**Kick-off: automatic paddy water gate**

Rice growers walk their fields twice a day to open and close the inlets. Our dealers want a solar-powered gate that does it on command, for one inlet pipe. The grower's existing level sensor and server decide when; our gate obeys.

**What it must do**
- Fit a VP100 or VU100 inlet pipe, 114 mm outside, that ends over soft mud. The same gate should later serve 125 and 150 pipes; the ratings below are for 100.
- Hold back 0.3 m of water (0.03 bar), leaking no more than 1 litre a minute.
- Leave the pipe's bore clear when open. The water carries silt, straw and weed.
- Open or close within two minutes, once each way a day.
- Stay where it is if power fails.
- Take commands at 920 MHz from up to 2 km across open fields.
- Work from 0 to 50 °C, and for 60 days without sun.
- Protect the electrics to IP44.

**Size and fitting**
- At most 450 mm wide, and 1.7 m from its lowest point to its highest.
- At most 4.5 kg complete.
- One person installs it with hand tools, without digging or concrete.
- Dealers must be able to change whatever wears in the water on site, with hand tools.

**Business**
- 3,000 a year, at a middle price: growers buy several, but a gate that fails mid-season costs us the dealer.
- We make farm water controls. The budget covers two large dedicated tools and no more.
- Seasonal workers assemble it, so no alignment may depend on a fitter's eye.

Please come back with a layout, the forces that size it, and a plain list of what remains to be proved.

---

**1. What the water asks for**

At 0.3 m of head the pressure is 3 kPa. On a 114 mm circle that is 31 N, so the load is small. Silt and straw are the real difficulty, with a long life on little energy.

**2. Close the water path without a sliding seal**

- A sliding plate needs only about 15 N against 31 N of water at a friction of 0.5, but its grooves fill with silt.
- A butterfly disc leaves its shaft and disc across the open bore, where straw hangs.
- A soft lay-flat hose, squeezed from outside, has no seat or groove in the water. I choose this.

The hose is 182 mm wide when flat. Under a 20 mm bar the water pushes back with 0.003 × 182 × 20 = 11 N. Folding the hose's edges takes far more; I allow 150 N in all, to be tested.

The bar travels 130 mm. Open, it stands 132 mm above the bottom pipe, and the round hose is 116 mm outside. The bar is 276 mm long and drops between the lower tees, which leave 280 mm. A 150 pipe's hose, about 261 mm flat, also fits under it.

**3. Push from above, with the screw kept dry**

A cable can't push, and a rack would leave the gearbox to hold the load. A screw turning in a nut on the bar would come through the bar and pierce the hose as it rises. So the nut sits on top of a 12 mm brass push tube, and the tube rises into the post around the screw.

The screw is Tr8 × 1.5. Its lead angle is 3.8°, well under the friction angle of greased steel on bronze, so it holds without current. Two 5 mm side rods, 266 mm apart, stop the tube from turning. At the motor's 0.38 N m limit each sees under 2 N, so their holes can be 6.5 mm and pass silt.

**4. Motor, thrust and side push**

- The worm gearmotor gives 0.23 N m at 1.3 A and 60 rpm. The seal takes 0.02. In old grease the screw needs 1.0 N mm per newton, so thrust is 210 N.
- The water's 31 N pushes the bar downstream, 147 mm below the hole in the centre tee. A land on the nut slides in the reamed post 53 mm above that hole. The two guides carry about 87 and 118 N; at a friction of 0.2 they cost 41 N. At 1.3 A about 170 N reaches the hose.
- With little grease left the screw needs 1.2 N mm per newton, and at 1.3 A only about 135 N would reach the hose, short of the 150 N allowed. So closing is allowed 1.6 A, which even 0.1 A low gives about 0.27 N m: (270 − 20) / 1.2 − 41 = 167 N.
- Fresh grease and that limit 0.1 A high give up to 365 N. That sizes the frame.
- Opening is allowed 2 A, to break the gate loose: 360 N in old grease, 470 N at most.
- A 626 bearing takes thrust both ways, so the gearbox carries none. But the usual axial limit for so small a bearing is a quarter of its static rating of about 0.95 kN, or 240 N, against 365 N in closing and 470 N in opening: missed. A bearing rated for that thrust must replace it. In opening the journal's 4.7 mm relief sees 470 / 17.3 = 27 MPa from the pull.
- An Oldham coupling takes up the offset between screw and motor.

**5. A pipe frame that doesn't creep**

PVC water pipe and stock tees don't rust and need no tooling. But 365 N at the middle of a 366 mm span gives 26 N m where the pipe enters the centre tee. That is 34 MPa in bare 22 × 3 pipe, too much for PVC loaded for weeks.

- The top beam gets two stainless arms, 16 × 1.5, brazed into a collar. At the collar's mouth they see 28.8 N m / 227 mm³ = 127 MPa. The collar, pierced for the push tube, sees about 175 MPa.
- The bottom pipe gets a 15 × 2 stainless tube, at about 107 MPa with the load spread over the hose's 182 mm.
- The nut can run 8 mm past shut while the frame gives.

The pinch closes on itself through frame, post and head. The two 8 mm stakes only hold the gate in place.

**6. Knowing open from shut**

Four magnets on the coupling give a pulse every 0.375 mm. A ring magnet in the nut closes a reed switch 3 mm before the hard stop, which ends opening and zeroes the count. Closing ends when the motor stalls at its current limit. The controller compares the position with earlier closings, and tightens the shut gate every half hour because hose and PVC relax.

**7. Sixty days in the dark**

Standby at an estimated 2 mA takes 48 mAh a day. Two strokes at 0.6 A for 87 s take 29, and retightening about 11. Sixty days need 5.3 Ah. One 3.4 Ah cell falls short; two in parallel give 6.8 Ah. The 1.5 W panel can charge at 0.25 A, so a day's use needs about 21 minutes of full charge.

**8. One head for everything electrical**

A bought box would need separate mounts for post, bearing and panel. Two ASA mouldings use up the tooling budget and include them all. The cover's skirt laps outside a tongue on the base, over an outward-sloping ledge, with a sponge gasket above. Cells lie in a deep pocket at the back, 2 mm off its floor, and a mesh vent drains it. All wiring stays in the head, and no wire crosses the moving joint. The board's six JST plugs are all different, so none fits the wrong socket.

**9. How the pieces are made**

- Head base and cover: injection moulded with draft. The bearing and seal seats are bored afterwards, since they must be true to each other.
- Frame pipes, post, push tube and stainless tubes: sawn from stock, and drilled in jigs where they need holes. The post is also reamed over its lower 75 mm.
- Pinch bar: anodised aluminium flat, sawn and tapped.
- Screw, nut, flange, collar, bush and coupling: turned from bar.
- Motor bracket, strap and plates: laser-cut stainless, bent where needed.
- Stakes: bent steel rod, galvanised.
- Bought: tees, hose, adapter, bands, gearmotor, bearing, seal, cells, panel, antenna, gland and switches.

**10. Assembly and service**

1. Braze the core, slide it into the centre tee, and locate it with the guide bush.
2. Cement the top beam in a flat jig. Two pins through the rod holes clock the crossbars, so nobody aligns by eye.
3. Grease screw and nut, wind them together, and lower the tube through the tee. Fit bar and rods.
4. Cement uprights and sill, then the post.
5. Fit seal, bearing and battery in the base. Lower it over the screw, cement it, and fit the bearing's nut.
6. Drop in the coupling disc, then the motor on its bracket, then the board. Plug in and close the cover.
7. On site, fit the antenna, band the hose to its adapter, pass it through the frame, push the adapter onto the pipe, and push in the stakes.

A worn hose comes off with two bands. Four screws open the head for board and motor; the motor's bracket, on four more, comes out before the cells. Push tube, guides, screw and nut are shut in by cemented joints, for a stiff, cheap frame. The post must be bolted into the head instead, so that a dealer can put the head on a new frame complete with them; that joint is still to be worked out. The two screws that clock the post in the head reach only its 2.25 mm wall, since the nut passes just inside. Without cement the pinch would load that wall to 365 / (2 × 2.9 × 2.25) = 28 MPa, too much for PVC loaded for weeks.

**11. Check against the brief**

- **100 pipe:** met; the adapter has the standard taper socket.
- **125 and 150 pipe:** either hose fits under the bar, but stays oval when open. The 150's 64 N side push leaves only (270 − 20) / 1.2 − 41 × 64 / 31 = 124 N of pinch when little grease is left, less than the 150 N allowed for the smaller hose. Missed, unless tests show that less is enough; larger hoses must wait for them. The frame needn't grow: the 150's oval, about 197 × 130 mm inside, has 20,000 mm² against 18,900 in the pipe's 155 mm bore. Whether straw passes it is to be tested.
- **0.3 m head, 1 litre a minute:** to be tested. The 150 N allowance is covered even when little grease is left, with 167 N.
- **Clear bore:** the bar clears it, with 132 mm for a 116 mm hose. Whether the water lifts the soft hose fully open is to be tested.
- **Two minutes:** 87 s at 60 rpm; with a nearly empty battery, to be tested.
- **Holds without power:** met by the screw. Slow relaxation of the pinch without power is to be tested.
- **2 km radio:** to be tested; the antenna's tip is only about 640 mm above the frame's foot.
- **0 to 50 °C:** to be tested.
- **60 days without sun:** 5.3 of 6.8 Ah by estimate; standby current to be tested, and so is what aged cells still give at 0 °C, which the sum leaves out.
- **IP44:** to be tested.
- **Width and height:** met, 395 and 1,500 mm, if the guard keeps within 27 mm a side.
- **Mass:** about 4.0 kg by estimate, with 1.1 m of hose. That leaves under 0.5 kg for the guard; to be weighed.
- **Fitting and hose change:** hand tools, no digging; the push into real mud is to be tested. The push tube and its guides, which silt also wears, can't be changed on site: missed.
- **Two large tools:** met.
- **Alignment by seasonal workers:** jigs set it; to be tested on the first batch.
- **A season without failure:** not shown; the hose's folds and the guides need an endurance test in silty water.
- **3,000 a year:** not shown; assembly and curing times are to be worked out.
- **Middle price:** not costed.

Besides the bearing, three weak spots remain. If the bar jams in the frame, the 470 N opening pull bends the collar to about 220 MPa, around its yield; the collar needs a stronger steel, or opening a lower current limit. Nothing senses the bar itself, so a small leak past trapped straw shows only in the field's level; it must be measured against the 1 litre a minute with straw in the hose. And the pinch is open to fingers, with a power switch but no emergency stop. A fixed guard must keep hands from the bar's whole travel: missed. An arm also fits into the open hose. ISO 13857 asks for 850 mm from its mouth to the bar, and 0.6 m of hose would leave only 350, so the hose is 1.1 m long. But it's soft and can be pushed back, so the guard must hold its mouth out there and reach as far round it. That alone takes about 0.5 m² of mesh. Still to be worked out are the mesh and its distance from the bar, its support over soft mud, and how it opens for a hose change, all in under 0.5 kg.

The model that follows has neither the guard nor the bolted post yet, nor a cure for bearing and collar. Please don't release the gate before all of these are in.

design.py (build123d, millimetres) builds the pieces and their assembly, and ends with product, the parts list, where each made piece names the folder of its shop programs. Its other words: bodies: what moves as one, the first standing still; joins: how the copies of a body hold; joints: a tree, each at 0 in the pose drawn; holds_by: the pair that keeps a setting, or hand, or load; stops: copies that meet at the end of a range; couples: gears, screws, belts and cables; cables: drawn only; order: each copy with the way it comes from, and how far; show: about six seconds of the product at work; stands: false if it is held, hung or bolted down; mounted: what a wall, door or bench holds; digs: goes into the ground; yearly: how many are made in a year; spec: the ratings, loads, sizes and flows of such a product; drives: what moves each axis; tools: tool points with their payload. Part 1 of 2:

FILE: design.py
"""Solar-powered paddy water gate: a screw-driven bar pinches a lay-flat hose against a frame of PVC pipe."""
import functools
from math import cos, copysign, degrees, pi, radians, sin, sqrt, tan

from build123d import *


# Frame: JIS K 6741 VP16 pipe in JIS K 6743 TS tees
WIDTH, HEIGHT = 395, 1500  # over the tees; from the stakes' points to the antenna's tip
PIPE_D, PIPE_WALL = 22, 3
TEE_D, TEE_BRANCH_D, TEE_ARM = 29, 28.8, 43
TEE_SOCKET, TEE_MOUTH, TEE_TAPER, TEE_BORE, TEE_BRANCH_BORE = 30, 22.4, 1 / 34, 17, 16  # TS 16 taper sockets
TEE_STOP, TEE_ROOT = TEE_ARM - TEE_SOCKET, TEE_MOUTH - TEE_SOCKET * TEE_TAPER
TEE_IN = 17  # a pipe is cemented so deep, just past where it wedges; the jig, not the socket, sets the frame's sizes
PIPE_END = TEE_ARM - TEE_IN  # from the tee's middle
SPAN, RISE = WIDTH - TEE_D, 180
POST_FREE, HEAD_H, ANTENNA_H = 144, 64, 165
STAKE_DEEP = HEIGHT - ANTENNA_H - HEAD_H - POST_FREE - RISE - 2 * TEE_ARM  # in the mud under the frame
BOTTOM_Z = STAKE_DEEP + TEE_ARM
CROSSBAR_Z = BOTTOM_Z + RISE
FRAME_TOP = CROSSBAR_Z + TEE_ARM
UPRIGHT_L, CROSSBAR_L, BOTTOM_L = RISE - 2 * PIPE_END, SPAN / 2 - 2 * PIPE_END, SPAN - 2 * PIPE_END
STIFFENER_D, STIFFENER_WALL = 15, 2  # keeps the sill straight, and enters the narrowest VP16 bore of 15.2
STIFFENER_Z = BOTTOM_Z - (PIPE_D - 2 * PIPE_WALL - STIFFENER_D) / 2 + 0.03  # it lies on the bore's floor while its bedding sets
# The top beam is stiffened like the sill, since bare PVC would creep under the pinch: two arms of stainless tube are brazed in a collar, through which the push tube passes
COLLAR_D, COLLAR_L, COLLAR_SEAT = 21.5, 50, 21.6  # the centre tee's run is reamed through for it
ARM_D, ARM_WALL, CROSSBAR_BORE = 16, 1.5, 16.25  # the crossbars are drilled through to slide over the arms
ARM_SEAT, ARM_IN, ARM_HOLE, COLLAR_LEAD = ARM_D + 0.1, 16, 7.5, 0.5  # the arm's hole clears the side rod, which runs on the PVC alone
ARM_X = COLLAR_L / 2 - ARM_IN
ARM_L = BOTTOM_L / 2 - ARM_X
TUBE_HOLE, SPIGOT_Z = 12.5, 7.5  # through collar and tee; the floor of the recess by which the guide bush locates the collar
SPOT_D, SPOT_DEEP = 19, 0.5  # a spot face under the tee is the open stop
SPOT_Z = SPOT_DEEP - TEE_D / 2
BUSH_D, BUSH_BORE, BUSH_PLAY, BUSH_CUP_D, BUSH_CUP_BORE, BUSH_WEB = 16, 12.3, 0.1, 21.3, 15.2, 2  # the post seats on the cup, and the nut dips into it
BUSH_Z, POST_Z = CROSSBAR_Z + SPIGOT_Z + 0.2, CROSSBAR_Z + PIPE_END
BUSH_L, BUSH_SEAT = POST_Z - BUSH_Z, CROSSBAR_Z + TEE_STOP - BUSH_Z
POST_SCREW_L, TEE_SCREW_DOWN = 6.5, 7  # the screws clock the post while its cement sets
POST_SCREW_END = 2  # ISO 7049 form F: flat-ended and never over length, since the lead nut passes their tips
STAKE_D, EYE_R, EYE_NECK, EYE_TURN, STAKE_POINT = 8, 14, 60, 295, 2.5

# Pinch bar and push tube
STROKE, SHUT = 130, -13  # the working stroke, and its lower end from where the bar stands
OPEN = SHUT + STROKE  # the home switch ends the stroke here
STOP = OPEN + 3  # the hard stop behind it
SHUT_GAP = 2  # two hose walls, squeezed
OVERTRAVEL = 8  # the nut runs on past shut while the frame gives under the pinch
BAR_L, BAR_W, BAR_H, BAR_R = 276, 20, 12, 2
BAR_Z = BOTTOM_Z + PIPE_D / 2 + SHUT_GAP - SHUT
BAR_TOP = BAR_Z + BAR_H
ROD_D, ROD_L, ROD_X, ROD_HOLE = 5, 196, 133, 6.5
ROD_THREAD, ROD_IN = 16, 10
TUBE_D, TUBE_WALL = 12, 1.5
FLANGE_D, FLANGE_T, FLANGE_BOSS, FLANGE_BORE, FLANGE_SCREW_X = 34, 2.5, 18, 12.1, 12.5
FLANGE_H = CROSSBAR_Z + SPOT_Z - STOP - BAR_TOP  # its boss is the open stop
FLANGE_FLOOR = 1  # shuts the tube's foot, and keeps the brass off the aluminium
FLANGE_SCREW_D, FLANGE_SCREW_L, FLANGE_TAP, FLANGE_DRILL = 3, 8, 7, 9
PIN_D, PIN_L, PIN_Z, PIN_HOLE = 2.5, 16, 4.5, 2.6  # tight in the flange and free in the brass
NUT_D, NUT_L, NUT_SEAT, NUT_SEAT_D, NUT_LEAD = 14.5, 18, 5, 12.1, 0.5
# The filled hose pushes the bar downstream: a land on the nut slides in the post and, with the hole in the tee's underside, keeps that moment off the thread
LAND_D, LAND_L, LAND_RAMP, LAND_FLATS = 16.85, 5, 2, 14.6  # four flats pass the post screws' tips and the air
POST_GUIDE, POST_GUIDE_L, POST_LEAD, POST_RELIEF = 17, 75, 0.5, 17.5  # the post is reamed for the land from its foot, and drilled clear above, where the bearing centres the nut
HOME_MAGNET_D, HOME_MAGNET_BORE, HOME_MAGNET_T = 12, 9, 3  # sunk in the nut's top, where its bore is the grease pocket
NUT_Z = BUSH_Z + BUSH_SEAT + BUSH_WEB - SHUT + OVERTRAVEL
TUBE_Z = BAR_TOP + FLANGE_FLOOR
TUBE_L = NUT_Z + NUT_SEAT - TUBE_Z
BREATHER_D, BREATHER_DOWN = 2.6, 3  # just under the nut, where it stays above the guide bush's web: it passes the air that the screw displaces
BREATHER_Z = NUT_Z - BREATHER_DOWN - TUBE_Z

# Head: heights from the underside of its floor
HEAD_Z = FRAME_TOP + POST_FREE
HEAD_W, HEAD_L, HEAD_R = 130, 180, 13
DRAFT, FLOOR, EDGE_R = 1, 3, 2
SEAM_Z, LEDGE_RISE, BASE_WALL = 16, 1, 4  # the base's ledge stands proud of the cover and slopes outward
TONGUE_IN, TONGUE_Z = 2.4, 21  # the tongue rises from the ledge inside the cover's skirt
DRIP_L, DRIP_Z, DRIP_OUT = 100, 7, 1  # a ridge across the back
DRIP_LEAN = 5  # the mould's halves shut on each other along the ridge's ends
POCKET_H, POCKET_Y, POCKET_FOOT_Y = 28, 19, 35
KEEL_W, KEEL_Y, KEEL_H, KEEL_R = 54, -20, 12, 10
NECK_H, NECK_SCREW_UP, NECK_ROOT = 18, 8, 22.05  # the post's taper socket
NECK_SCREW_Z = NECK_SCREW_UP - KEEL_H - NECK_H
POST_L = HEAD_Z - KEEL_H - POST_Z
GASKET_T, FOAM_SQUEEZE, GASKET_W = 3, 0.8, 2
COVER_Z, GROOVE_Z = SEAM_Z + LEDGE_RISE + 0.3, TONGUE_Z + GASKET_T - FOAM_SQUEEZE  # the skirt's edge, and the floor of the gasket's groove
COVER_IN, COVER_R = 1, 3
COVER_WALL, SIDE_WALL, SKIRT = 2.5, 3.3, 1.1
KEEPER_T, KEEPER_W, KEEPER_DOWN, KEEPERS_X, KEEPERS_Y = 1.2, 1.6, 4, (-36, -12, 12, 36), (-60, -30, 0, 30, 60)  # ribs that are the groove's inner side
SLOT_Z, SLOT_H, SLOT_DEEP, SLOT_X, SLOT_Y = 33, 2, 1, 43, -80
TOWERS = [(x, y) for x in (-50, 50) for y in (-77.5, 74.5)]
TOWER_Z, TOWER_D, TOWER_BORE = 48, 10.5, 6.5
RING_BORE, RING_CORD, RING_SEAT_D, RING_SEAT = 3, 1, 5.3, 0.8  # an O-ring seals each tower round its screw
BOSS_D, PILOT, PILOT_DEEP, BOSS_Z, RIB = 6.5, 2.3, 9, 11, 1.6  # for 2.9 tapping screws
CLEAR_3 = 3.4
PANEL, PANEL_T, PANEL_Y, PANEL_PLAY, BUS_X = 110, 2.2, -14, 1, 27
PANEL_BED, PANEL_PAD_D, PANEL_PAD_AT = 1, 5, 32  # the silicone's thickness, and the pads that keep it
PANEL_HOLE_AT, PANEL_HOLE, PANEL_COLLAR = (-44, 28), 10, 14  # the leads pass through a raised collar, well away from the board
ANTENNA_AT, ANTENNA_D, ANTENNA_TIP = (35, 63), 13, 5.5
ANTENNA_KNEE, ANTENNA_WAIST, ANTENNA_IN = 82, 122, 14
PLINTH_D, PLINTH_H = 31, 2  # under the gland
GLAND_NUT_AF, GLAND_NUT, TRAP_PLAY, TRAP_WALL, TRAP_TURN = 26, 5, 0.2, 2, 38  # a moulded hexagon holds the nut, and the gland is tightened from outside
JACK_PLATE_L, JACK_PLATE_W, JACK_HOLE, JACK_SCREW_X, JACK_TURN, JACK_NUT = 55, 12, 6.5, 22.5, -42, 2
JACK_Z = HEAD_H - ANTENNA_IN - JACK_NUT - 0.5  # top of the jack's plate
LAMP_D, LAMP_Z = 5, 28
SWITCH_AT, SWITCH_HOLE = (-47, -6), 16.2
VENT_AT, VENT_HOLE, VENT_D = (47, 46), 3, 12  # in the pocket's floor, which it drains

# Drive
SCREW_D, SCREW_PITCH, JOURNAL_D, SHAFT_FLAT = 8, 1.5, 6, 5.5  # Tr8 x 1.5, ISO 2902, fit 7H/8c
SEAL_OD, SEAL_W, SHAFT_HOLE = 16, 5, 10  # DIN 3760 form A
BEARING_D, BEARING_W, BEARING_RACE, HUB_D = 19, 6, 10.2, 24  # 626
SEAL_Z, BEARING_Z, SEAT_STOCK = FLOOR - KEEL_H, FLOOR - BEARING_W, 0.3  # both seats are bored after moulding
PLATE_L, PLATE_W, PLATE_T, PLATE_HOLE, PLATE_SCREW_X, PLATE_R = 46, 28, 3, 16, 17.5, 5  # its hole admits a socket for the bearing's nut
JOURNAL_PITCH, RELIEF_D, RELIEF_W = 1, 4.7, 1.6  # M6 for a thin nut, which clamps the bearing and takes the opening pull
RELIEF_Z = BEARING_W + 0.2 - RELIEF_W
MOTOR_Z, MOTOR_OUT = 32, 14
# Oldham coupling: the screw's tang and the hub's dogs lie crosswise in a floating disc, with 0.5 of play along the axis
COUPLING_D, COUPLING_L, COUPLING_Z = 16, 11.5, MOTOR_Z - MOTOR_OUT
DISC_H, DISC_Z, TANG_W, TANG_H, TANG_PLAY, TANG_LEAD = 11, 6.5, 3, 4.5, 0.1, 0.5
JOURNAL_L, JOURNAL_TANG = DISC_Z + TANG_H - BEARING_Z, TANG_H + 0.5
SCREW_FOOT = NUT_Z + NUT_SEAT + SHUT - OVERTRAVEL - 2
SCREW_L = HEAD_Z + BEARING_Z - SCREW_FOOT  # up to the shoulder
SCREW_THREAD = NUT_Z + NUT_L + STOP - SCREW_FOOT
SET_SCREW_D, SET_SCREW_L = 4, 5
MAGNET_D, MAGNET_T, MAGNET_TURNS, SENSOR_Z = 3, 2, (45, 135, 225, 315), 23  # four magnets, south poles out: one pulse every 0.375 mm of stroke
REED_D, REED_L, REED_Y, REED_REACH, WELL_D = 5, 17, 17, 7, 9.5  # the home switch closes when the nut's magnet is REED_REACH under its middle
REED_Z = NUT_Z + NUT_L - HOME_MAGNET_T / 2 + OPEN - HEAD_Z + REED_REACH - REED_L / 2
GEARBOX_L, GEARBOX_W, GEARBOX_H, GEARBOX_END, CAN_D, CAN_L = 46, 32, 25, 14.5, 24.4, 31
MOTOR_HOLES = [(x, y) for x in (-9, 9) for y in (-8, 25)]
TAG_X, TAG_L = 8, 8
SHEET, BEND_R, CORNER_R = 1.5, 1.5, 2
BRACKET_W, BRACKET_FOOT, BRACKET_Y, BRACKET_HOLE, SENSOR_HOLE = 40, 36, (-16, 31), 11, 5.2
BRACKET_SCREWS = [(x, y) for x in (-31, 31) for y in (-10, 11)]
SENSOR_D, SENSOR_L, SENSOR_GAP = 5, 20, 1.5

# Battery and board
PACK_L, PACK_W, PACK_H, PACK_Y = 70, 38, 19, 60  # two 18650 cells
PACK_LIFT = 2  # on ribs, off the pocket's floor
PACK_Z = FLOOR - POCKET_H + PACK_LIFT
PAD_L, STRAP_W, STRAP_SPAN, STRAP_FOOT, STRAP_SCREW_X, CRADLE_X, CRADLE_H = 60, 12, 73.4, 51, 46.5, 20, 9
STRAP_Z = BOSS_Z - POCKET_H
STRAP_H = PACK_Z + PACK_H + GASKET_T - FOAM_SQUEEZE + SHEET - STRAP_Z
BOARD_L, BOARD_W, BOARD_T, BOARD_R, BOARD_Y, BOARD_HOLE = 84, 56, 1.6, 3, -52, 3.2
BOARD_SCREWS = [(x, y) for x in (-37, 37) for y in (-23, 23)]
JST = {"XH": (2.5, 4.9, 5.75, 7, 9.8), "PH": (2, 3.9, 4.5, 6, 8)}  # pitch, length beyond the pins, width, height, mated height
JST_OFFSET, JST_GRIP = -0.525, 0.06
SOCKETS = {  # x, y, series, ways: no two are alike, so that each plug fits only its own
    "Motor": (-8, 22, "XH", 2), "Battery": (-25, 22, "XH", 3), "Switch": (-34.5, 11, "XH", 4),
    "Lamp": (12, 22, "PH", 2), "Panel": (-35, -11, "PH", 3), "Sensor": (26, 22, "PH", 5)}
COAX_AT = (37, -8)

# Hose, on a socket for VP100 or VU100 pipe of 114 outside
SOCKET_Y, SOCKET_Z = 200, BOTTOM_Z + 97
SPIGOT_D, SPIGOT_L, SPIGOT_BORE, BELL_D, BELL_L = 114, 62, 107, 122, 54
BELL_MOUTH, BELL_ROOT, BELL_DEEP = 114.55, 113.55, 50  # JIS K 6739 DV100 taper, which wedges and seals on the pipe
HOSE_WALL, HOSE_LAP, HOSE_W, HOSE_END_Y = 1.2, 42, 182, -850 - BAR_W / 2  # its mouth lies beyond an arm's reach of the bar
BAND_W, BAND_T, BAND_TAIL, BANDS = 9, 0.7, 32, ((34, 52), (13, 62))  # along the spigot, and the screw's angle from the top
HOSE_R = SPIGOT_D / 2 + HOSE_WALL
HOSE_LOW = BOTTOM_Z + PIPE_D / 2
FLAT, MOUTH, HOSE_FLAT_Y = (HOSE_W / 2, HOSE_LOW, BAR_Z, 3), (HOSE_W / 2, HOSE_LOW, BAR_Z, 2.1), -200
ROUND = (HOSE_R, SOCKET_Z - HOSE_R, SOCKET_Z + HOSE_R, 2)
HOSE_ROWS = [  # the length that water fills: y, half width, bottom, top, fullness
    (BAR_W / 2 + 1, *FLAT), (38, 84, BOTTOM_Z + 9, BOTTOM_Z + 61, 2.6), (75, 74, BOTTOM_Z + 15, BOTTOM_Z + 86, 2.3),
    (117, 65, BOTTOM_Z + 24, BOTTOM_Z + 114, 2.1), (160, 59, BOTTOM_Z + 34, BOTTOM_Z + 141, 2), (SOCKET_Y, *ROUND)]

UP = (Align.CENTER, Align.CENTER, Align.MIN)
DOWN = (Align.CENTER, Align.CENTER, Align.MAX)
SLOPE = tan(radians(DRAFT))


def turned(*profile):
    """A solid of revolution about z through (radius, z) corners."""
    with BuildPart() as solid:
        with BuildSketch(Plane.XZ):
            Polygon(*profile, align=None)
        revolve(axis=Axis.Z)
    return solid.part


def tapered(d, z0, z1, draft=DRAFT):
    """A round boss or core pin that is d across at z0 and grows by its draft toward z1."""
    return turned((0, z0), (d / 2, z0), (d / 2 + abs(z1 - z0) * tan(radians(draft)), z1), (0, z1))


def drafted(inset, z0, z1, draft=DRAFT):
    """The head's outline, inset, drawn from z0 to z1 and narrowing on the way."""
    with BuildPart() as solid:
        with BuildSketch(Plane.XY.offset(z0)):
            RectangleRounded(HEAD_W - 2 * inset, HEAD_L - 2 * inset, HEAD_R - inset)
        extrude(amount=z1 - z0, taper=draft)
    return solid.part


def rib(length, width, z0, z1, draft=DRAFT):
    with BuildPart() as solid:
        with BuildSketch(Plane.XY.offset(z0)):
            Rectangle(length, width)
        extrude(amount=z1 - z0, taper=draft)
    return solid.part


def pipe(d, wall, length):
    with BuildPart() as tube:
        with BuildSketch():
            Circle(d / 2)
            Circle(d / 2 - wall, mode=Mode.SUBTRACT)
        extrude(amount=length)
    return tube.part


def cross_hole(d, z, length=60, turn=0):
    """A hole through the axis: along y, or turned from there."""
    return Pos(0, 0, z) * Rot(0, 0, turn) * Rot(90, 0, 0) * Solid.make_cylinder(d / 2, length, Plane.XY.offset(-length / 2))


# ---------------------------------------------------------------- frame

def tee_core(bore=TEE_BORE):
    """One socket and its passage, along +z from the tee's middle."""
    return turned((0, 0), (bore / 2 - 0.15, 0), (bore / 2, TEE_STOP), (TEE_ROOT / 2, TEE_STOP), (TEE_MOUTH / 2, TEE_ARM - 0.6), (TEE_MOUTH / 2 + 0.6, TEE_ARM), (0, TEE_ARM))


@functools.cache
def make_corner_tee():
    """Run along x, branch along +z."""
    with BuildPart() as tee:
        Cylinder(TEE_D / 2, 2 * TEE_ARM, rotation=(0, 90, 0))
        Cylinder(TEE_BRANCH_D / 2, TEE_ARM, align=UP)
        for angle in (-90, 90):
            add(tee_core(), rotation=(0, angle, 0), mode=Mode.SUBTRACT)
        add(tee_core(TEE_BRANCH_BORE), mode=Mode.SUBTRACT)
    return tee.part


def make_centre_tee():
    """The corners' stock tee, drilled and reamed in a jig before it is cemented; its holes are drawn as finished"""
    with BuildPart() as tee:
        add(make_corner_tee())
        Cylinder(COLLAR_SEAT / 2, COLLAR_L, rotation=(0, 90, 0), mode=Mode.SUBTRACT)
        Cylinder(BUSH_D / 2, TEE_D, align=UP, mode=Mode.SUBTRACT)  # seat of the guide bush
        Cylinder(TUBE_HOLE / 2, TEE_D, align=DOWN, mode=Mode.SUBTRACT)
        with Locations((0, 0, SPOT_Z)):
            Cylinder(SPOT_D / 2, TEE_D, align=DOWN, mode=Mode.SUBTRACT)
        add(cross_hole(PILOT, TEE_ARM - TEE_SCREW_DOWN), mode=Mode.SUBTRACT)
    return tee.part


def make_crossbar():
    with BuildPart() as bar:
        add(pipe(PIPE_D, (PIPE_D - CROSSBAR_BORE) / 2, CROSSBAR_L))
        add(cross_hole(ROD_HOLE, ROD_X - PIPE_END), mode=Mode.SUBTRACT)  # guides a side rod, with room for silt
    return bar.part


def make_upright():
    return pipe(PIPE_D, PIPE_WALL, UPRIGHT_L)


def make_bottom_pipe():
    return pipe(PIPE_D, PIPE_WALL, BOTTOM_L)


def make_stiffener():
    return pipe(STIFFENER_D, STIFFENER_WALL, BOTTOM_L)


def make_stiffener_collar():
    """It lies along z, and the push tube crosses it along x; the recess for the guide bush faces -x."""
    r, end, seat = COLLAR_D / 2, COLLAR_L / 2, ARM_SEAT / 2
    half = [(0, ARM_X), (seat, ARM_X), (seat, end - COLLAR_LEAD), (seat + COLLAR_LEAD, end), (r - COLLAR_LEAD, end), (r, end - COLLAR_LEAD)]
    with BuildPart() as collar:
        add(turned(*half, *[(x, -z) for x, z in reversed(half)]))
        add(cross_hole(TUBE_HOLE, 0, turn=90), mode=Mode.SUBTRACT)
        with Locations(Location((-SPIGOT_Z, 0, 0), (0, -90, 0))):
            Cylinder(BUSH_D / 2, r, align=UP, mode=Mode.SUBTRACT)
    return collar.part


def make_stiffener_arm():
    with BuildPart() as arm:
        add(pipe(ARM_D, ARM_WALL, ARM_L))
        add(cross_hole(ARM_HOLE, ROD_X - ARM_X), mode=Mode.SUBTRACT)
    return arm.part


POST_HOLES = ((FRAME_TOP - TEE_SCREW_DOWN - POST_Z, 0), (POST_L - NECK_H + NECK_SCREW_UP, 90))  # height and turn, in the tee and in the head


def make_post():
    guide, relief = POST_GUIDE / 2, POST_RELIEF / 2
    with BuildPart() as post:
        add(pipe(PIPE_D, PIPE_WALL, POST_L))
        add(turned((0, 0), (guide + POST_LEAD, 0), (guide, POST_LEAD), (guide, POST_GUIDE_L - 0.6 * (relief - guide)),
                   (relief, POST_GUIDE_L), (relief, POST_L), (0, POST_L)), mode=Mode.SUBTRACT)
        for z, turn in POST_HOLES:
            add(cross_hole(PILOT, z, turn=turn), mode=Mode.SUBTRACT)
    return post.part


def make_guide_bush():
    r, bore, cup, room, web = (BUSH_D - BUSH_PLAY) / 2, BUSH_BORE / 2, BUSH_CUP_D / 2, BUSH_CUP_BORE / 2, BUSH_SEAT + BUSH_WEB
    return turned((bore, 0), (r - 0.5, 0), (r, 0.5), (r, BUSH_SEAT), (cup, BUSH_SEAT), (cup, BUSH_L), (room + 0.5, BUSH_L), (room, BUSH_L - 0.5), (room, web), (bore + 0.4, web), (bore, web - 0.4))


EYE_Z = FRAME_TOP + sqrt((EYE_R + STAKE_D / 2) ** 2 - (TEE_MOUTH / 2 + 0.3) ** 2) + 0.35  # the eye rests in the tee's mouth
STAKE_SHANK = EYE_Z - 2 * EYE_R * sin(radians(EYE_NECK))


def make_stake():
    with BuildPart() as stake:
        with BuildLine(Plane.XZ):
            shank = Line((0, 0), (0, STAKE_SHANK))
            neck = JernArc(shank @ 1, shank % 1, EYE_R, -EYE_NECK)
            JernArc(neck @ 1, neck % 1, EYE_R, EYE_TURN)
        with BuildSketch():
            Circle(STAKE_D / 2)
        sweep()
        chamfer(stake.faces().filter_by(GeomType.PLANE).edges(), STAKE_POINT)
    return stake.part


# ---------------------------------------------------------------- slide

def make_pinch_bar():
    with BuildPart() as bar:
        with BuildSketch(Plane.YZ):
            with Locations((0, BAR_H / 2)):
                RectangleRounded(BAR_W, BAR_H, BAR_R)
        extrude(amount=BAR_L / 2, both=True)
        with Locations((-ROD_X, 0), (ROD_X, 0)):
            Cylinder(ROD_D / 2, BAR_H, align=UP, mode=Mode.SUBTRACT)
        with Locations((-FLANGE_SCREW_X, 0, BAR_H), (FLANGE_SCREW_X, 0, BAR_H)):
            Cylinder(FLANGE_SCREW_D / 2, FLANGE_TAP, align=DOWN, mode=Mode.SUBTRACT)
            Cylinder((FLANGE_SCREW_D - 0.5) / 2, FLANGE_DRILL, align=DOWN, mode=Mode.SUBTRACT)
    return bar.part


def make_side_rod():
    with BuildPart() as rod:
        Cylinder(ROD_D / 2, ROD_L, align=UP)
        chamfer(rod.edges().filter_by(GeomType.CIRCLE), 0.5)
    return rod.part


def make_flange():
    bore, boss = FLANGE_BORE / 2, FLANGE_BOSS / 2
    with BuildPart() as flange:
        add(turned((0, 0), (FLANGE_D / 2, 0), (FLANGE_D / 2, FLANGE_T), (boss, FLANGE_T), (boss, FLANGE_H - 0.5), (boss - 0.5, FLANGE_H), (bore + 0.4, FLANGE_H), (bore, FLANGE_H - 0.4),
                   (bore, FLANGE_FLOOR), (0, FLANGE_FLOOR)))
        Box(FLANGE_D + 2, BAR_W, FLANGE_H, align=UP, mode=Mode.INTERSECT)
        with Locations((-FLANGE_SCREW_X, 0), (FLANGE_SCREW_X, 0)):
            Cylinder(CLEAR_3 / 2, FLANGE_T, align=UP, mode=Mode.SUBTRACT)
        add(cross_hole(PIN_D, PIN_Z), mode=Mode.SUBTRACT)
    return flange.part


def make_push_tube():
    with BuildPart() as tube:
        add(pipe(TUBE_D, TUBE_WALL, TUBE_L))
        add(cross_hole(PIN_HOLE, PIN_Z - FLANGE_FLOOR), mode=Mode.SUBTRACT)
        add(cross_hole(BREATHER_D, BREATHER_Z), mode=Mode.SUBTRACT)
    return tube.part


def make_lead_nut():
    r, seat, thread, pocket = NUT_D / 2, NUT_SEAT_D / 2, SCREW_D / 2, NUT_L - HOME_MAGNET_T
    land, land_z = LAND_D / 2, NUT_L - LAND_L
    with BuildPart() as nut:
        add(turned((seat + 0.3, 0), (r - 0.3, 0), (r, 0.3), (r, land_z - LAND_RAMP), (land, land_z), (land, NUT_L - NUT_LEAD), (land - NUT_LEAD, NUT_L),
                   (seat + 0.3, NUT_L), (seat, NUT_L - 0.3), (seat, pocket), (thread + NUT_LEAD, pocket), (thread, pocket - NUT_LEAD), (thread, NUT_SEAT), (seat, NUT_SEAT), (seat, 0.3)))
        Box(LAND_FLATS, LAND_FLATS, NUT_L, align=UP, mode=Mode.INTERSECT)
    return nut.part


# ---------------------------------------------------------------- drive

JOURNAL_PLAY, SEAL_LEAD, THREAD_LEAD = 0.01, 1, 0.7


def make_lead_screw():
    """The shoulder that takes the thrust lies at z = 0."""
    r, journal = SCREW_D / 2, (JOURNAL_D - JOURNAL_PLAY) / 2
    with BuildPart() as screw:
        add(turned((0, -SCREW_L), (r - 1, -SCREW_L), (r, 1 - SCREW_L), (r, -SEAL_LEAD), (r - 0.3, 0), (journal, 0), (journal, JOURNAL_L - THREAD_LEAD), (journal - THREAD_LEAD, JOURNAL_L), (0, JOURNAL_L)))
        with Locations((0, 0, RELIEF_Z)):
            add(pipe(SCREW_D, (SCREW_D - RELIEF_D) / 2, RELIEF_W), mode=Mode.SUBTRACT)
        with Locations(*[(0, side * (TANG_W + JOURNAL_D) / 2, JOURNAL_L) for side in (-1, 1)]):
            Box(SCREW_D, JOURNAL_D, JOURNAL_TANG, align=DOWN, mode=Mode.SUBTRACT)
    return screw.part


COUPLING_BORE, COUPLING_HOLES_Z, MAGNET_HOLE = JOURNAL_D + 0.03, SENSOR_Z - COUPLING_Z, MAGNET_D + 0.1


def magnet_seat(turn, z):
    """The floor of a magnet's pocket in the hub, facing outward."""
    return Rot(0, 0, turn) * Pos(COUPLING_D / 2 - MAGNET_T, 0, z) * Rot(0, 90, 0)


def make_coupling():
    """The hub on the motor's shaft: its face lies on z = 0, and its dogs point down."""
    r, bore = COUPLING_D / 2, COUPLING_BORE / 2
    with BuildPart() as coupling:
        add(turned((bore, -TANG_H), (r, -TANG_H), (r, COUPLING_L), (bore + 0.4, COUPLING_L), (bore, COUPLING_L - 0.4)))
        with Locations(*[(side * (TANG_W + COUPLING_D) / 2, 0) for side in (-1, 1)]):
            Box(COUPLING_D, 2 * COUPLING_D, TANG_H, align=DOWN, mode=Mode.SUBTRACT)
        with Locations(Location((0, 0, COUPLING_HOLES_Z), (90, 0, 0))):
            Cylinder(SET_SCREW_D / 2, COUPLING_D, align=UP, mode=Mode.SUBTRACT)
        with Locations(*[magnet_seat(turn, COUPLING_HOLES_Z) for turn in MAGNET_TURNS]):
            add(turned((0, -0.3 * MAGNET_HOLE), (MAGNET_HOLE / 2, 0), (MAGNET_HOLE / 2, r), (0, r)), mode=Mode.SUBTRACT)
    return coupling.part


def make_coupling_disc():
    """Alike either way up: one slot along x underneath, one along y on top."""
    half = (TANG_W + TANG_PLAY) / 2
    slot = [(half + TANG_LEAD, 0), (half, TANG_LEAD), (half, TANG_H), (-half, TANG_H), (-half, TANG_LEAD), (-half - TANG_LEAD, 0)]
    with BuildPart() as floating:
        Cylinder(COUPLING_D / 2, DISC_H, align=UP)
        with BuildSketch(Plane.YZ, Plane((0, 0, DISC_H), x_dir=(1, 0, 0), z_dir=(0, 1, 0))):
            Polygon(*slot, align=None)
        extrude(amount=COUPLING_D, both=True, mode=Mode.SUBTRACT)
    return floating.part


def make_bearing_plate():
    with BuildPart() as plate:
        with BuildSketch():
            RectangleRounded(PLATE_L, PLATE_W, PLATE_R)
            Circle(PLATE_HOLE / 2, mode=Mode.SUBTRACT)
            with Locations((-PLATE_SCREW_X, 0), (PLATE_SCREW_X, 0)):
                Circle(CLEAR_3 / 2, mode=Mode.SUBTRACT)
        extrude(amount=PLATE_T)
    return plate.part


def hat(width, height, foot, y0, y1):
    """A top hat of sheet, width and height outside, with its feet on z = 0 out to x = foot."""
    leg = width / 2
    with BuildPart() as solid:
        with BuildSketch(Plane.XZ.offset(-y0)) as half:
            Polygon((0, height), (0, height - SHEET), (leg - SHEET, height - SHEET), (leg - SHEET, 0), (foot, 0), (foot, SHEET), (leg, SHEET), (leg, height), align=None)
            for corner, radius in (((leg, height), BEND_R + SHEET), ((leg - SHEET, 0), BEND_R + SHEET), ((leg - SHEET, height - SHEET), BEND_R), ((leg, SHEET), BEND_R)):
                fillet(half.vertices().sort_by_distance((*corner, 0))[0], radius)
            mirror(about=Plane.YZ)
        extrude(amount=y0 - y1)
        fillet([e for e in solid.edges().filter_by(Axis.Z) if abs(e.center().X) > foot - 0.1], CORNER_R)
    return solid.part


BRACKET_H = MOTOR_Z - BOSS_Z


def make_motor_bracket():
    with BuildPart() as bracket:
        add(hat(BRACKET_W, BRACKET_H, BRACKET_FOOT, *BRACKET_Y))
        Cylinder(BRACKET_HOLE / 2, BRACKET_H, align=UP, mode=Mode.SUBTRACT)
        with Locations(*MOTOR_HOLES, *BRACKET_SCREWS):
            Cylinder(CLEAR_3 / 2, BRACKET_H, align=UP, mode=Mode.SUBTRACT)
        with Locations(Location((0, 0, SENSOR_Z - BOSS_Z), (0, 90, 0))):
            Cylinder(SENSOR_HOLE / 2, BRACKET_W, align=UP, mode=Mode.SUBTRACT)
    return bracket.part


def make_battery_strap():
    with BuildPart() as strap:
        add(hat(STRAP_SPAN, STRAP_H, STRAP_FOOT, -STRAP_W / 2, STRAP_W / 2))
        with Locations((-STRAP_SCREW_X, 0), (STRAP_SCREW_X, 0)):
            Cylinder(CLEAR_3 / 2, SHEET, align=UP, mode=Mode.SUBTRACT)
    return strap.part


def make_battery_pad():
    with BuildPart() as pad:
        with BuildSketch():
            RectangleRounded(PAD_L, STRAP_W, CORNER_R)
        extrude(amount=GASKET_T)
    return pad.part


def make_board():
    with BuildPart() as board:
        with BuildSketch():
            RectangleRounded(BOARD_L, BOARD_W, BOARD_R)
            with Locations(*BOARD_SCREWS):
                Circle(BOARD_HOLE / 2, mode=Mode.SUBTRACT)
        extrude(amount=BOARD_T)
    return board.part


# ---------------------------------------------------------------- head

def base_body(wall, floor, radius):
    """The base's tub, with battery pocket and keel, inset by wall and floor: the skin, or the room inside."""
    lean, top = floor * tan(radians(30)), TONGUE_Z if wall else SEAM_Z
    with BuildPart() as tub:
        add(drafted(wall - (top - SEAM_Z) * SLOPE, top, floor - POCKET_H))
        with BuildSketch(Plane.YZ):
            Polygon((-HEAD_L, floor), (-HEAD_L, -2 * POCKET_H), (POCKET_FOOT_Y + lean, -2 * POCKET_H), (POCKET_FOOT_Y + lean, floor - POCKET_H), (POCKET_Y + lean, floor), align=None)
        extrude(amount=HEAD_W, both=True, mode=Mode.SUBTRACT)
        fillet([e for e in tub.edges() if e.bounding_box().max.Z < floor + 0.01 and not (e.bounding_box().size.Z > POCKET_H - 1 and e.center().Y > POCKET_FOOT_Y + 10)
                and not (e.bounding_box().size.X > HEAD_W / 2 and abs(e.center().Y - POCKET_Y - lean) < 0.1)], radius)
        with BuildPart() as keel:
            with BuildSketch(Plane.XY.offset(floor + radius)):
                with Locations((0, (KEEL_Y + PACK_Y) / 2)):
                    RectangleRounded(KEEL_W - 2 * floor, PACK_Y - KEEL_Y - 2 * floor, KEEL_R - floor)
            extrude(amount=-KEEL_H - radius, taper=DRAFT)
            fillet(keel.faces().sort_by(Axis.Z)[0].edges(), radius)
    return tub.part


def drip_wedge():
    """All that lies between the leaning ends of the ridge."""
    return rib(DRIP_L, 2 * HEAD_L, SEAM_Z, 0, DRIP_LEAN)


def tower_foot(y):
    return -POCKET_H if y > POCKET_Y else 0


BOARD_POSTS = [(x, BOARD_Y + y) for x, y in BOARD_SCREWS]


@functools.cache
def head_base_moulding():
    neck, back, pocket = -KEEL_H - NECK_H, HEAD_L / 2, FLOOR - POCKET_H
    with BuildPart() as base:
        add(base_body(0, 0, EDGE_R + 1))
        # ledge and tongue
        for inset, z in ((0, SEAM_Z), (TONGUE_IN, SEAM_Z + LEDGE_RISE)):
            with BuildSketch(Plane.XY.offset(z)):
                RectangleRounded(HEAD_W - 2 * inset, HEAD_L - 2 * inset, HEAD_R - inset)
        loft()
        add(drafted(TONGUE_IN, SEAM_Z + LEDGE_RISE, TONGUE_Z))
        add(base_body(BASE_WALL, FLOOR, 1), mode=Mode.SUBTRACT)
        # ridge across the back
        with BuildPart():
            with BuildSketch(Plane.YZ):
                Polygon((back - 1, SEAM_Z), (back, SEAM_Z), (back + (SEAM_Z - DRIP_Z - 1) * SLOPE, DRIP_Z + 1), (back + DRIP_OUT, DRIP_Z), (back - 1, DRIP_Z - 3), align=None)
            extrude(amount=HEAD_W / 2, both=True)
            add(drip_wedge(), mode=Mode.INTERSECT)
        # socket for the post, well for the home switch, and hub for seal and bearing
        add(tapered(TEE_D - 0.6, neck, 1 - KEEL_H))
        add(turned((0, -KEEL_H), (NECK_ROOT / 2, -KEEL_H), (TEE_MOUTH / 2, neck + 0.6), (TEE_MOUTH / 2 + 0.6, neck), (0, neck)), mode=Mode.SUBTRACT)
        with Locations((0, REED_Y)):
            add(tapered(WELL_D, REED_Z - COVER_WALL, 1 - KEEL_H))
            add(tapered(REED_D + 0.1, REED_Z, SEAL_Z), mode=Mode.SUBTRACT)
        add(tapered(HUB_D, FLOOR, SEAL_Z - 1))
        add(rib(KEEL_W - FLOOR, RIB + 0.4, SEAL_Z - 1, FLOOR - 1))
        with Locations((-PLATE_SCREW_X, 0), (PLATE_SCREW_X, 0)):
            add(tapered(BOSS_D, FLOOR, SEAL_Z - 1))
            add(tapered(PILOT, SEAL_Z, FLOOR, 0.5), mode=Mode.SUBTRACT)
        add(turned((0, -KEEL_H), (SHAFT_HOLE / 2, -KEEL_H), (SHAFT_HOLE / 2, SEAL_Z), (SEAL_OD / 2 - SEAT_STOCK, SEAL_Z), (SEAL_OD / 2 - SEAT_STOCK / 2, BEARING_Z - 0.7), (SEAL_OD / 2 + 0.3, BEARING_Z),
                   (BEARING_D / 2 - SEAT_STOCK, BEARING_Z), (BEARING_D / 2 - SEAT_STOCK / 2, FLOOR - 0.7), (BEARING_D / 2 + 0.4, FLOOR), (0, FLOOR)), mode=Mode.SUBTRACT)
        # bosses for bracket, board and battery strap
        with Locations(*BRACKET_SCREWS, *BOARD_POSTS, *[(x, PACK_Y, -POCKET_H) for x in (-STRAP_SCREW_X, STRAP_SCREW_X)]):
            add(tapered(BOSS_D, BOSS_Z, FLOOR - 1))
            add(tapered(PILOT, BOSS_Z - PILOT_DEEP, BOSS_Z, 0.5), mode=Mode.SUBTRACT)
        # ribs that cradle the battery
        with Locations(*[(x, PACK_Y + way * (PACK_W / 2 + 4.1)) for x in (-CRADLE_X, CRADLE_X) for way in (-1, 1)]):
            add(rib(RIB + 0.4, 8, pocket - 1, PACK_Z + CRADLE_H))
        with Locations((-CRADLE_X / 2, PACK_Y), (CRADLE_X / 2, PACK_Y)):
            add(rib(RIB + 0.4, PACK_W, pocket - 1, PACK_Z))
        # hollow towers for the cover's screws
        for x, y in TOWERS:
            with Locations((x, y)):
                add(tapered(TOWER_D, TOWER_Z, tower_foot(y) + 1))
                add(tapered(TOWER_BORE, TOWER_Z - COVER_WALL, tower_foot(y)), mode=Mode.SUBTRACT)
                add(tapered(CLEAR_3, TOWER_Z, TOWER_Z - COVER_WALL), mode=Mode.SUBTRACT)
                add(tapered(RING_SEAT_D, TOWER_Z - RING_SEAT, TOWER_Z), mode=Mode.SUBTRACT)
        for at, d in ((SWITCH_AT, SWITCH_HOLE), ((*VENT_AT, -POCKET_H), VENT_HOLE)):
            with Locations(at):
                add(tapered(d, FLOOR, 0), mode=Mode.SUBTRACT)
    return base.part


def make_head_base():
    with BuildPart() as base:
        add(head_base_moulding())
        for d, z in ((SEAL_OD, SEAL_Z), (BEARING_D, BEARING_Z)):
            with Locations((0, 0, z)):
                Cylinder(d / 2, FLOOR - z, align=UP, mode=Mode.SUBTRACT)
        add(cross_hole(PILOT, NECK_SCREW_Z, TEE_D + 2, 90), mode=Mode.SUBTRACT)
    return base.part


ROOF_Z = HEAD_H - COVER_WALL
PANEL_Z = HEAD_H - PANEL_T
BED_Z = PANEL_Z - PANEL_BED
GROOVE_IN = COVER_IN + (GROOVE_Z - COVER_Z) * SLOPE  # the cover's inset at the groove's floor
GLAND_HOLE = 20.2
JACK_SCREWS = [(ANTENNA_AT[0] + x * cos(radians(JACK_TURN)), ANTENNA_AT[1] + x * sin(radians(JACK_TURN))) for x in (-JACK_SCREW_X, JACK_SCREW_X)]


@functools.cache
def head_cover_moulding():
    recess, keeper = PANEL + 2 * PANEL_PLAY, GROOVE_IN + SIDE_WALL + KEEPER_W / 2
    with BuildPart() as cover:
        add(drafted(COVER_IN, COVER_Z, HEAD_H))
        fillet(cover.faces().sort_by(Axis.Z)[-1].edges(), COVER_R)
        with BuildPart(mode=Mode.SUBTRACT) as room:
            add(drafted(COVER_IN + SIDE_WALL, COVER_Z, ROOF_Z))
            fillet(room.faces().sort_by(Axis.Z)[-1].edges(), 1)
        # the gasket's groove, between skirt and keepers
        add(drafted(COVER_IN + SKIRT, COVER_Z, GROOVE_Z), mode=Mode.SUBTRACT)
        with Locations(*[(side * (HEAD_W / 2 - keeper), y) for side in (-1, 1) for y in KEEPERS_Y],
                       *[Location((x, side * (HEAD_L / 2 - keeper)), 90) for side in (-1, 1) for x in KEEPERS_X]):
            add(rib(KEEPER_W, KEEPER_T, GROOVE_Z - KEEPER_DOWN, ROOF_Z + 1, -0.6 * DRAFT))
        # recess for the solar panel, with its pads and the collar round the leads
        with BuildSketch(Plane.XY.offset(ROOF_Z + 0.5)):
            with Locations((0, PANEL_Y)):
                RectangleRounded(recess + 4, recess + 4, 3)
        extrude(amount=-PANEL_T - PANEL_BED - 0.5, taper=5)
        with BuildSketch(Plane.XY.offset(BED_Z)):
            with Locations((0, PANEL_Y)):
                RectangleRounded(recess, recess, 1)
        extrude(amount=PANEL_T + PANEL_BED, taper=-2, mode=Mode.SUBTRACT)
        with Locations((0, PANEL_Y)), GridLocations(2 * PANEL_PAD_AT, 2 * PANEL_PAD_AT, 2, 2):
            add(tapered(PANEL_PAD_D, PANEL_Z, BED_Z, 5))
        with Locations(PANEL_HOLE_AT):
            add(tapered(PANEL_COLLAR, PANEL_Z, BED_Z, 5))
        # plinth for the gland, and the trap for its nut
        with Locations(ANTENNA_AT):
            add(tapered(PLINTH_D, HEAD_H + PLINTH_H, HEAD_H, 10))
        for wall, lean, mode in ((TRAP_WALL, DRAFT, Mode.ADD), (0, -DRAFT, Mode.SUBTRACT)):
            with BuildSketch(Plane.XY.offset(ROOF_Z)):
                with Locations(ANTENNA_AT):
                    RegularPolygon((GLAND_NUT_AF + TRAP_PLAY) / 2 + wall, 6, major_radius=False, rotation=TRAP_TURN)
            extrude(amount=-GLAND_NUT, taper=lean, mode=mode)
        with Locations(*TOWERS):
            add(tapered(BOSS_D, TOWER_Z, ROOF_Z + 1))
            add(tapered(PILOT, ROOF_Z, TOWER_Z, 0.5), mode=Mode.SUBTRACT)
        with Locations(*JACK_SCREWS):
            add(tapered(BOSS_D, JACK_Z, ROOF_Z + 1))
            add(tapered(PILOT, ROOF_Z, JACK_Z, 0.5), mode=Mode.SUBTRACT)
        for at, d in ((ANTENNA_AT, GLAND_HOLE), (PANEL_HOLE_AT, PANEL_HOLE)):
            with Locations(at):
                add(tapered(d, HEAD_H + PLINTH_H, BED_Z - COVER_WALL - 1), mode=Mode.SUBTRACT)
        # a slot round each front corner
        with BuildPart(mode=Mode.SUBTRACT):
            with BuildSketch(Plane.XZ.offset(-SLOT_Y)):
                with Locations((-SLOT_X - 15, SLOT_Z), (SLOT_X + 15, SLOT_Z)):
                    Rectangle(30, SLOT_H)
            extrude(amount=12, taper=-DRAFT)
            add(drafted(COVER_IN + SLOT_DEEP, COVER_Z, HEAD_H), mode=Mode.SUBTRACT)
    return cover.part


BACK_Y = HEAD_L / 2 - COVER_IN - (LAMP_Z - COVER_Z) * SLOPE


def make_head_cover():
    with BuildPart() as cover:
        add(head_cover_moulding())
        with Locations((0, BACK_Y)):
            add(cross_hole(LAMP_D + 0.1, LAMP_Z, 10), mode=Mode.SUBTRACT)
    return cover.part


def make_jack_plate():
    with BuildPart() as plate:
        with BuildSketch():
            RectangleRounded(JACK_PLATE_L, JACK_PLATE_W, PLATE_R)
            Circle(JACK_HOLE / 2, mode=Mode.SUBTRACT)
            with Locations((-JACK_SCREW_X, 0), (JACK_SCREW_X, 0)):
                Circle(CLEAR_3 / 2, mode=Mode.SUBTRACT)
        extrude(amount=SHEET)
    return plate.part


GASKET_IN = GROOVE_IN + SKIRT + 0.05


def make_gasket():
    with BuildPart() as gasket:
        with BuildSketch():
            for inset, mode in ((GASKET_IN, Mode.ADD), (GASKET_IN + GASKET_W, Mode.SUBTRACT)):
                RectangleRounded(HEAD_W - 2 * inset, HEAD_L - 2 * inset, HEAD_R - inset, mode=mode)
        extrude(amount=GASKET_T)
    return gasket.part


# ---------------------------------------------------------------- bought: motor, bearing, seal

GEARBOX_MID, CAN_END = GEARBOX_L / 2 - GEARBOX_END, GEARBOX_L - GEARBOX_END + CAN_L


def make_gearbox():
    """The mounting face lies on z = 0, the shaft points down, the motor lies toward +y."""
    with BuildPart() as gearbox:
        with BuildSketch():
            with Locations((0, GEARBOX_MID)):
                RectangleRounded(GEARBOX_W, GEARBOX_L, 3)
        extrude(amount=GEARBOX_H)
        Cylinder(5, 0.8, align=DOWN)
        Cylinder(JOURNAL_D / 2 + 0.05, 2 * GEARBOX_H, mode=Mode.SUBTRACT)
        with Locations(*MOTOR_HOLES):
            Cylinder(1.5, 5, align=UP, mode=Mode.SUBTRACT)
    return gearbox.part


def make_motor():
    with BuildPart() as motor:
        with Locations(Location((0, CAN_END - CAN_L, GEARBOX_H / 2), (-90, 0, 0))):
            Cylinder(CAN_D / 2, CAN_L, align=UP)
            fillet(motor.faces().sort_by(Axis.Y)[-1].edges(), 1.5)
            Cylinder(5, CAN_L + 2.4, align=UP)
    return motor.part


def make_motor_tags():
    with BuildPart() as tags:
        with Locations(*[(x, CAN_END + TAG_L / 2, GEARBOX_H / 2) for x in (-TAG_X, TAG_X)]):
            Box(0.5, TAG_L, 2.8)
    return tags.part


def make_motor_shaft():
    with BuildPart() as shaft:
        with Locations((0, 0, -MOTOR_OUT)):
            Cylinder(JOURNAL_D / 2, MOTOR_OUT + GEARBOX_H, align=UP)
        chamfer(shaft.edges().filter_by(GeomType.CIRCLE), 0.4)
        with Locations((0, -SHAFT_FLAT, -MOTOR_OUT)):
            Box(JOURNAL_D, JOURNAL_D, 11, align=UP, mode=Mode.SUBTRACT)
    return shaft.part


def make_bearing_inner():
    return pipe(BEARING_RACE, (BEARING_RACE - JOURNAL_D) / 2, BEARING_W)


def make_bearing_outer():
    with BuildPart() as ring:
        add(pipe(BEARING_D, (BEARING_D - BEARING_RACE) / 2 - 0.1, BEARING_W))
        chamfer(ring.edges().filter_by(GeomType.CIRCLE).sort_by(SortBy.RADIUS)[-2:], 0.3)
        with Locations((0, 0, 0.15), (0, 0, BEARING_W - 0.15)):
            Cylinder(BEARING_D / 2 - 1.5, 0.3, mode=Mode.SUBTRACT)  # its seals lie below the rings' faces
    return ring.part


def make_shaft_seal():
    r, out = SCREW_D / 2, SEAL_OD / 2 + 0.1  # the rubber jacket is oversize, and the lip undersize
    return turned((r + 1.2, 0), (out - 0.3, 0), (out, 0.7), (out, SEAL_W - 0.7), (out - 0.3, SEAL_W), (out - 1.1, SEAL_W), (out - 1.1, 1.5),
                  (r + 2, 1.5), (r + 2, SEAL_W - 0.5), (r + 1.3, SEAL_W - 0.5), (r - 0.2, SEAL_W - 1.5), (r + 1.1, 1.5))


# ---------------------------------------------------------------- bought: electrics

def make_solar_panel():
    with BuildPart() as panel:
        Box(PANEL, PANEL, PANEL_T, align=UP)
        add(make_solar_conductors(), mode=Mode.SUBTRACT)
    return panel.part


def make_solar_conductors():
    with BuildPart() as conductors:
        with Locations((-BUS_X, 0, PANEL_T - 0.2), (BUS_X, 0, PANEL_T - 0.2)):
            Box(1.2, PANEL - 12, 0.2, align=UP)
        with Locations(*[(PANEL_HOLE_AT[0] + x, PANEL_HOLE_AT[1] - PANEL_Y) for x in (-2, 2)]):
            Cylinder(1.4, 0.3, align=DOWN)  # solder pads
    return conductors.part


GLAND_D, GLAND_AF, GLAND_H, GLAND_HEX, GLAND_NECK, GLAND_SEAL, GLAND_IN = 20, 25, 24, 6, 21.2, 17.2, 10  # M20 x 1.5
GLAND_GRIP = COVER_WALL + PLINTH_H


def hexagon(across, z, height):
    with BuildPart() as solid:
        with Locations((0, 0, z)):
            Cylinder(0.578 * across, height, align=UP)
        chamfer(solid.faces().sort_by(Axis.Z)[-1].edges(), 0.05 * across)
        with BuildSketch(Plane.XY.offset(z)):
            RegularPolygon(across / 2, 6, major_radius=False)
        extrude(amount=height, mode=Mode.INTERSECT)
    return solid.part


def make_gland_body():
    r, bore, top = GLAND_D / 2, ANTENNA_D / 2 + 0.4, 16
    with BuildPart() as body:
        add(hexagon(GLAND_AF, 1, GLAND_HEX - 1))
        add(turned((0, -GLAND_IN), (r - 0.7, -GLAND_IN), (r, 0.7 - GLAND_IN), (r, 1.5), (GLAND_NECK / 2, 1.5), (GLAND_NECK / 2, top), (0, top)))
        add(turned((0, -GLAND_IN), (bore, -GLAND_IN), (bore, GLAND_HEX), (GLAND_SEAL / 2, GLAND_HEX), (GLAND_SEAL / 2, top), (0, top)), mode=Mode.SUBTRACT)
    return body.part


def make_gland_seal():
    r = ANTENNA_D / 2 - 0.4  # squeezed onto the antenna
    with BuildPart() as seal:
        add(turned((r, GLAND_HEX), (GLAND_SEAL / 2 - 0.05, GLAND_HEX), (GLAND_SEAL / 2 - 0.05, 17), (r + 0.8, 22), (r, 22)))
        add(pipe(GLAND_AF, (GLAND_AF - GLAND_D) / 2 - 0.1, 1))
    return seal.part

def make_gland_cap():
    low, mouth = GLAND_HEX + 0.5, ANTENNA_D / 2 + 0.7
    with BuildPart() as cap:
        add(hexagon(GLAND_AF, low, 11))
        with BuildSketch(Plane.XZ):
            with BuildLine():
                Polyline((mouth + 0.5, GLAND_H), (0, GLAND_H), (0, low), (12, low), (12, 18))
                RadiusArc((12, 18), (mouth + 0.5, GLAND_H), -7)
            make_face()
        revolve(axis=Axis.Z)
        add(turned((0, low), (GLAND_NECK / 2 + 0.05, low), (GLAND_NECK / 2 + 0.05, 16.2), (GLAND_SEAL / 2, 17.1), (mouth, 22), (mouth, GLAND_H), (0, GLAND_H)), mode=Mode.SUBTRACT)
    return cap.part


def make_gland_nut():
    with BuildPart() as nut:
        add(hexagon(GLAND_NUT_AF, GLAND_GRIP, GLAND_NUT), rotation=(180, 0, 0))
        Cylinder(GLAND_D / 2, 2 * GLAND_H, mode=Mode.SUBTRACT)
    return nut.part


SMA_D, SMA_THREAD, JACK_THREAD, JACK_L = 6.35, 6, 10, 10  # SMA, 1/4-36


def make_antenna():
    r, tip = ANTENNA_D / 2, ANTENNA_TIP / 2
    with BuildPart() as antenna:
        add(turned((0, SMA_THREAD + 1 - ANTENNA_IN), (SMA_D / 2, SMA_THREAD + 1 - ANTENNA_IN), (SMA_D / 2, -ANTENNA_IN), (r - 0.6, -ANTENNA_IN), (r, 0.6 - ANTENNA_IN), (r, GLAND_H + 6),
                   (r - 0.7, ANTENNA_KNEE), (tip + 0.7, ANTENNA_WAIST), (tip, ANTENNA_H), (0, ANTENNA_H)))
        fillet(antenna.faces().sort_by(Axis.Z)[-1].edges(), 1.5)
    return antenna.part


def make_antenna_jack():
    with BuildPart() as jack:
        Cylinder(SMA_D / 2, JACK_THREAD, align=UP)
        add(hexagon(8, 0, 3), rotation=(180, 0, 0))
        Cylinder(2, JACK_L, align=DOWN)
    return jack.part


def make_jack_nut():
    with BuildPart() as nut:
        add(hexagon(8, 0, JACK_NUT))
        Cylinder(SMA_D / 2, JACK_NUT, align=UP, mode=Mode.SUBTRACT)
    return nut.part


LAMP_LEGS = 2.5


def make_lamp():
    with BuildPart() as lamp:
        Cylinder(LAMP_D / 2, SIDE_WALL + 1.5, align=UP)
        fillet(lamp.faces().sort_by(Axis.Z)[-1].edges(), 1.2)
        Cylinder(2.9, 1, align=DOWN)
        with Locations((-LAMP_LEGS / 2, 0), (LAMP_LEGS / 2, 0)):
            Box(0.5, 0.5, 5, align=DOWN)
    return lamp.part


SWITCH_D, SWITCH_DEEP, SWITCH_TAB, SWITCH_TAB_X, SWITCH_TRAVEL = 16, 26, 7, 4, 2.5


def make_switch_body():
    """The head seats on z = 0 and faces down."""
    with BuildPart() as body:
        Cylinder(9, 2, align=DOWN)
        chamfer(body.edges().sort_by(Axis.Z)[0], 0.8)
        Cylinder(SWITCH_D / 2, 15, align=UP)
        Cylinder(SWITCH_D / 2 - 1, SWITCH_DEEP, align=UP)
        with Locations((-SWITCH_TAB_X, 0, SWITCH_DEEP), (SWITCH_TAB_X, 0, SWITCH_DEEP)):
            Box(0.5, 2.8, SWITCH_TAB, align=UP)
        with Locations((0, 0, 0.5 + SWITCH_TRAVEL)):
            Cylinder(6.1, 9, align=DOWN, mode=Mode.SUBTRACT)
    return body.part


def make_switch_button():
    with BuildPart() as button:
        with Locations((0, 0, 0.5)):
            Cylinder(6, 2.8, align=DOWN)
        fillet(button.edges().sort_by(Axis.Z)[0], 0.25)
    return button.part


def make_switch_nut():
    with BuildPart() as nut:
        with BuildSketch(Plane.XY.offset(FLOOR)):
            RegularPolygon(9, 6, major_radius=False, rotation=30)
            Circle(SWITCH_D / 2, mode=Mode.SUBTRACT)
        extrude(amount=3)
    return nut.part


def make_hall_sensor():
    with BuildPart() as sensor:
        Cylinder(SENSOR_D / 2, SENSOR_L, align=UP)
        chamfer(sensor.edges().filter_by(GeomType.CIRCLE), 0.4)
    return sensor.part


def make_battery():
    with BuildPart() as pack:
        with BuildSketch(Plane.YZ):
            with Locations((0, PACK_H / 2)):
                SlotOverall(PACK_W, PACK_H)
        extrude(amount=PACK_L / 2, both=True)
        fillet(pack.faces().filter_by(Axis.X).edges(), 1)
    return pack.part


def make_socket(name):
    series, ways = SOCKETS[name][2:]
    pitch, ends, width, height, _ = JST[series]
    length = pitch * (ways - 1) + ends
    with BuildPart() as socket:
        with Locations((0, JST_OFFSET)):
            Box(length, width, height, align=UP)
        with Locations((0, JST_OFFSET, 2)):
            Box(length - 1.6, width - 1.6, height, align=UP, mode=Mode.SUBTRACT)
            with Locations((0, width / 2, 1.5)):
                Box(length - 3.8, 2, height, align=UP, mode=Mode.SUBTRACT)  # keyway
    return socket.part


def make_plug(name):
    series, ways = SOCKETS[name][2:]
    pitch, ends, width, _, mated = JST[series]
    length = pitch * (ways - 1) + ends
    with BuildPart() as plug:
        with Locations((0, JST_OFFSET, 2)):
            Box(length - 1.6 + JST_GRIP, width - 1.6, mated - 2, align=UP)
            with Locations((0, width / 2 - 0.6, 1.8)):
                Box(length - 4, 0.8, mated - 3.8, align=UP)  # key
    return plug.part


def disc(d, height):
    with BuildPart() as solid:
        Cylinder(d / 2, height, align=UP)
    return solid.part


# ---------------------------------------------------------------- bought: hose

def hose_section(y, half, low, top, fullness, wall):
    """The hose's outline across y, inset by wall: fullness 2 is an ellipse, more is flatter."""
    power = lambda v: copysign(abs(v) ** (2 / fullness), v) if abs(v) > 1e-9 else 0
    turns = [k * pi / 12 for k in range(24)]
    points = [Vector((half - wall) * power(sin(t)), y, (low + top) / 2 - ((top - low) / 2 - wall) * power(cos(t))) for t in turns]
    return Face(Wire(Edge.make_spline(points, periodic=True, parameters=list(range(25)))))


def hose_skin(wall):
    """All that lies within the hose's skin, inset by wall."""
    with BuildPart() as skin:
        loft([hose_section(HOSE_END_Y, *MOUTH, wall), hose_section(HOSE_FLAT_Y, *FLAT, wall)])
        extrude(hose_section(HOSE_FLAT_Y, *FLAT, wall), HOSE_ROWS[0][0] - HOSE_FLAT_Y, dir=(0, 1, 0))
        loft([hose_section(*row, wall) for row in HOSE_ROWS])
        extrude(hose_section(SOCKET_Y, *ROUND, wall), HOSE_LAP, dir=(0, 1, 0))
    return skin.part


def make_hose():
    with BuildPart() as hose:
        add(hose_skin(0))
        add(hose_skin(HOSE_WALL), mode=Mode.SUBTRACT)
    return hose.part


def make_hose_socket():
    end = SPIGOT_L + BELL_L
    return turned((SPIGOT_BORE / 2, 0), (SPIGOT_D / 2 - 1, 0), (SPIGOT_D / 2, 2), (SPIGOT_D / 2, SPIGOT_L), (BELL_D / 2 - 1, SPIGOT_L), (BELL_D / 2, SPIGOT_L + 1), (BELL_D / 2, end - 1), (BELL_D / 2 - 1, end),
                  (BELL_MOUTH / 2 + 1, end), (BELL_MOUTH / 2, end - 1), (BELL_ROOT / 2, end - BELL_DEEP), (SPIGOT_BORE / 2, end - BELL_DEEP))


def make_hose_band():
    """Worm-drive band about y, its screw at the top."""
    r = HOSE_R - 0.2  # tightened into the hose's wall
    with BuildPart() as band:
        with BuildSketch(Plane.XZ):
            Circle(r + BAND_T)
            Circle(r, mode=Mode.SUBTRACT)
        extrude(amount=BAND_W / 2, both=True)
        with Locations((0, 0, r + 0.2)):
            Box(16, BAND_W + 3, 3.5, align=UP)
        with BuildSketch(Plane.XZ):  # the free end springs away from the hose
            with BuildLine():
                JernArc((0, r + 1.5), (-1, 0), 1.5 * r, degrees(BAND_TAIL / (1.5 * r)))
            trace(line_width=BAND_T)
        extrude(amount=BAND_W / 2, both=True)
        with Locations(Location((0, 0, r + 5), (0, 90, 0))):
            Cylinder(4.5, 16)
            Cylinder(2.5, 22)
            add(hexagon(7, 10, 5))
    return band.part
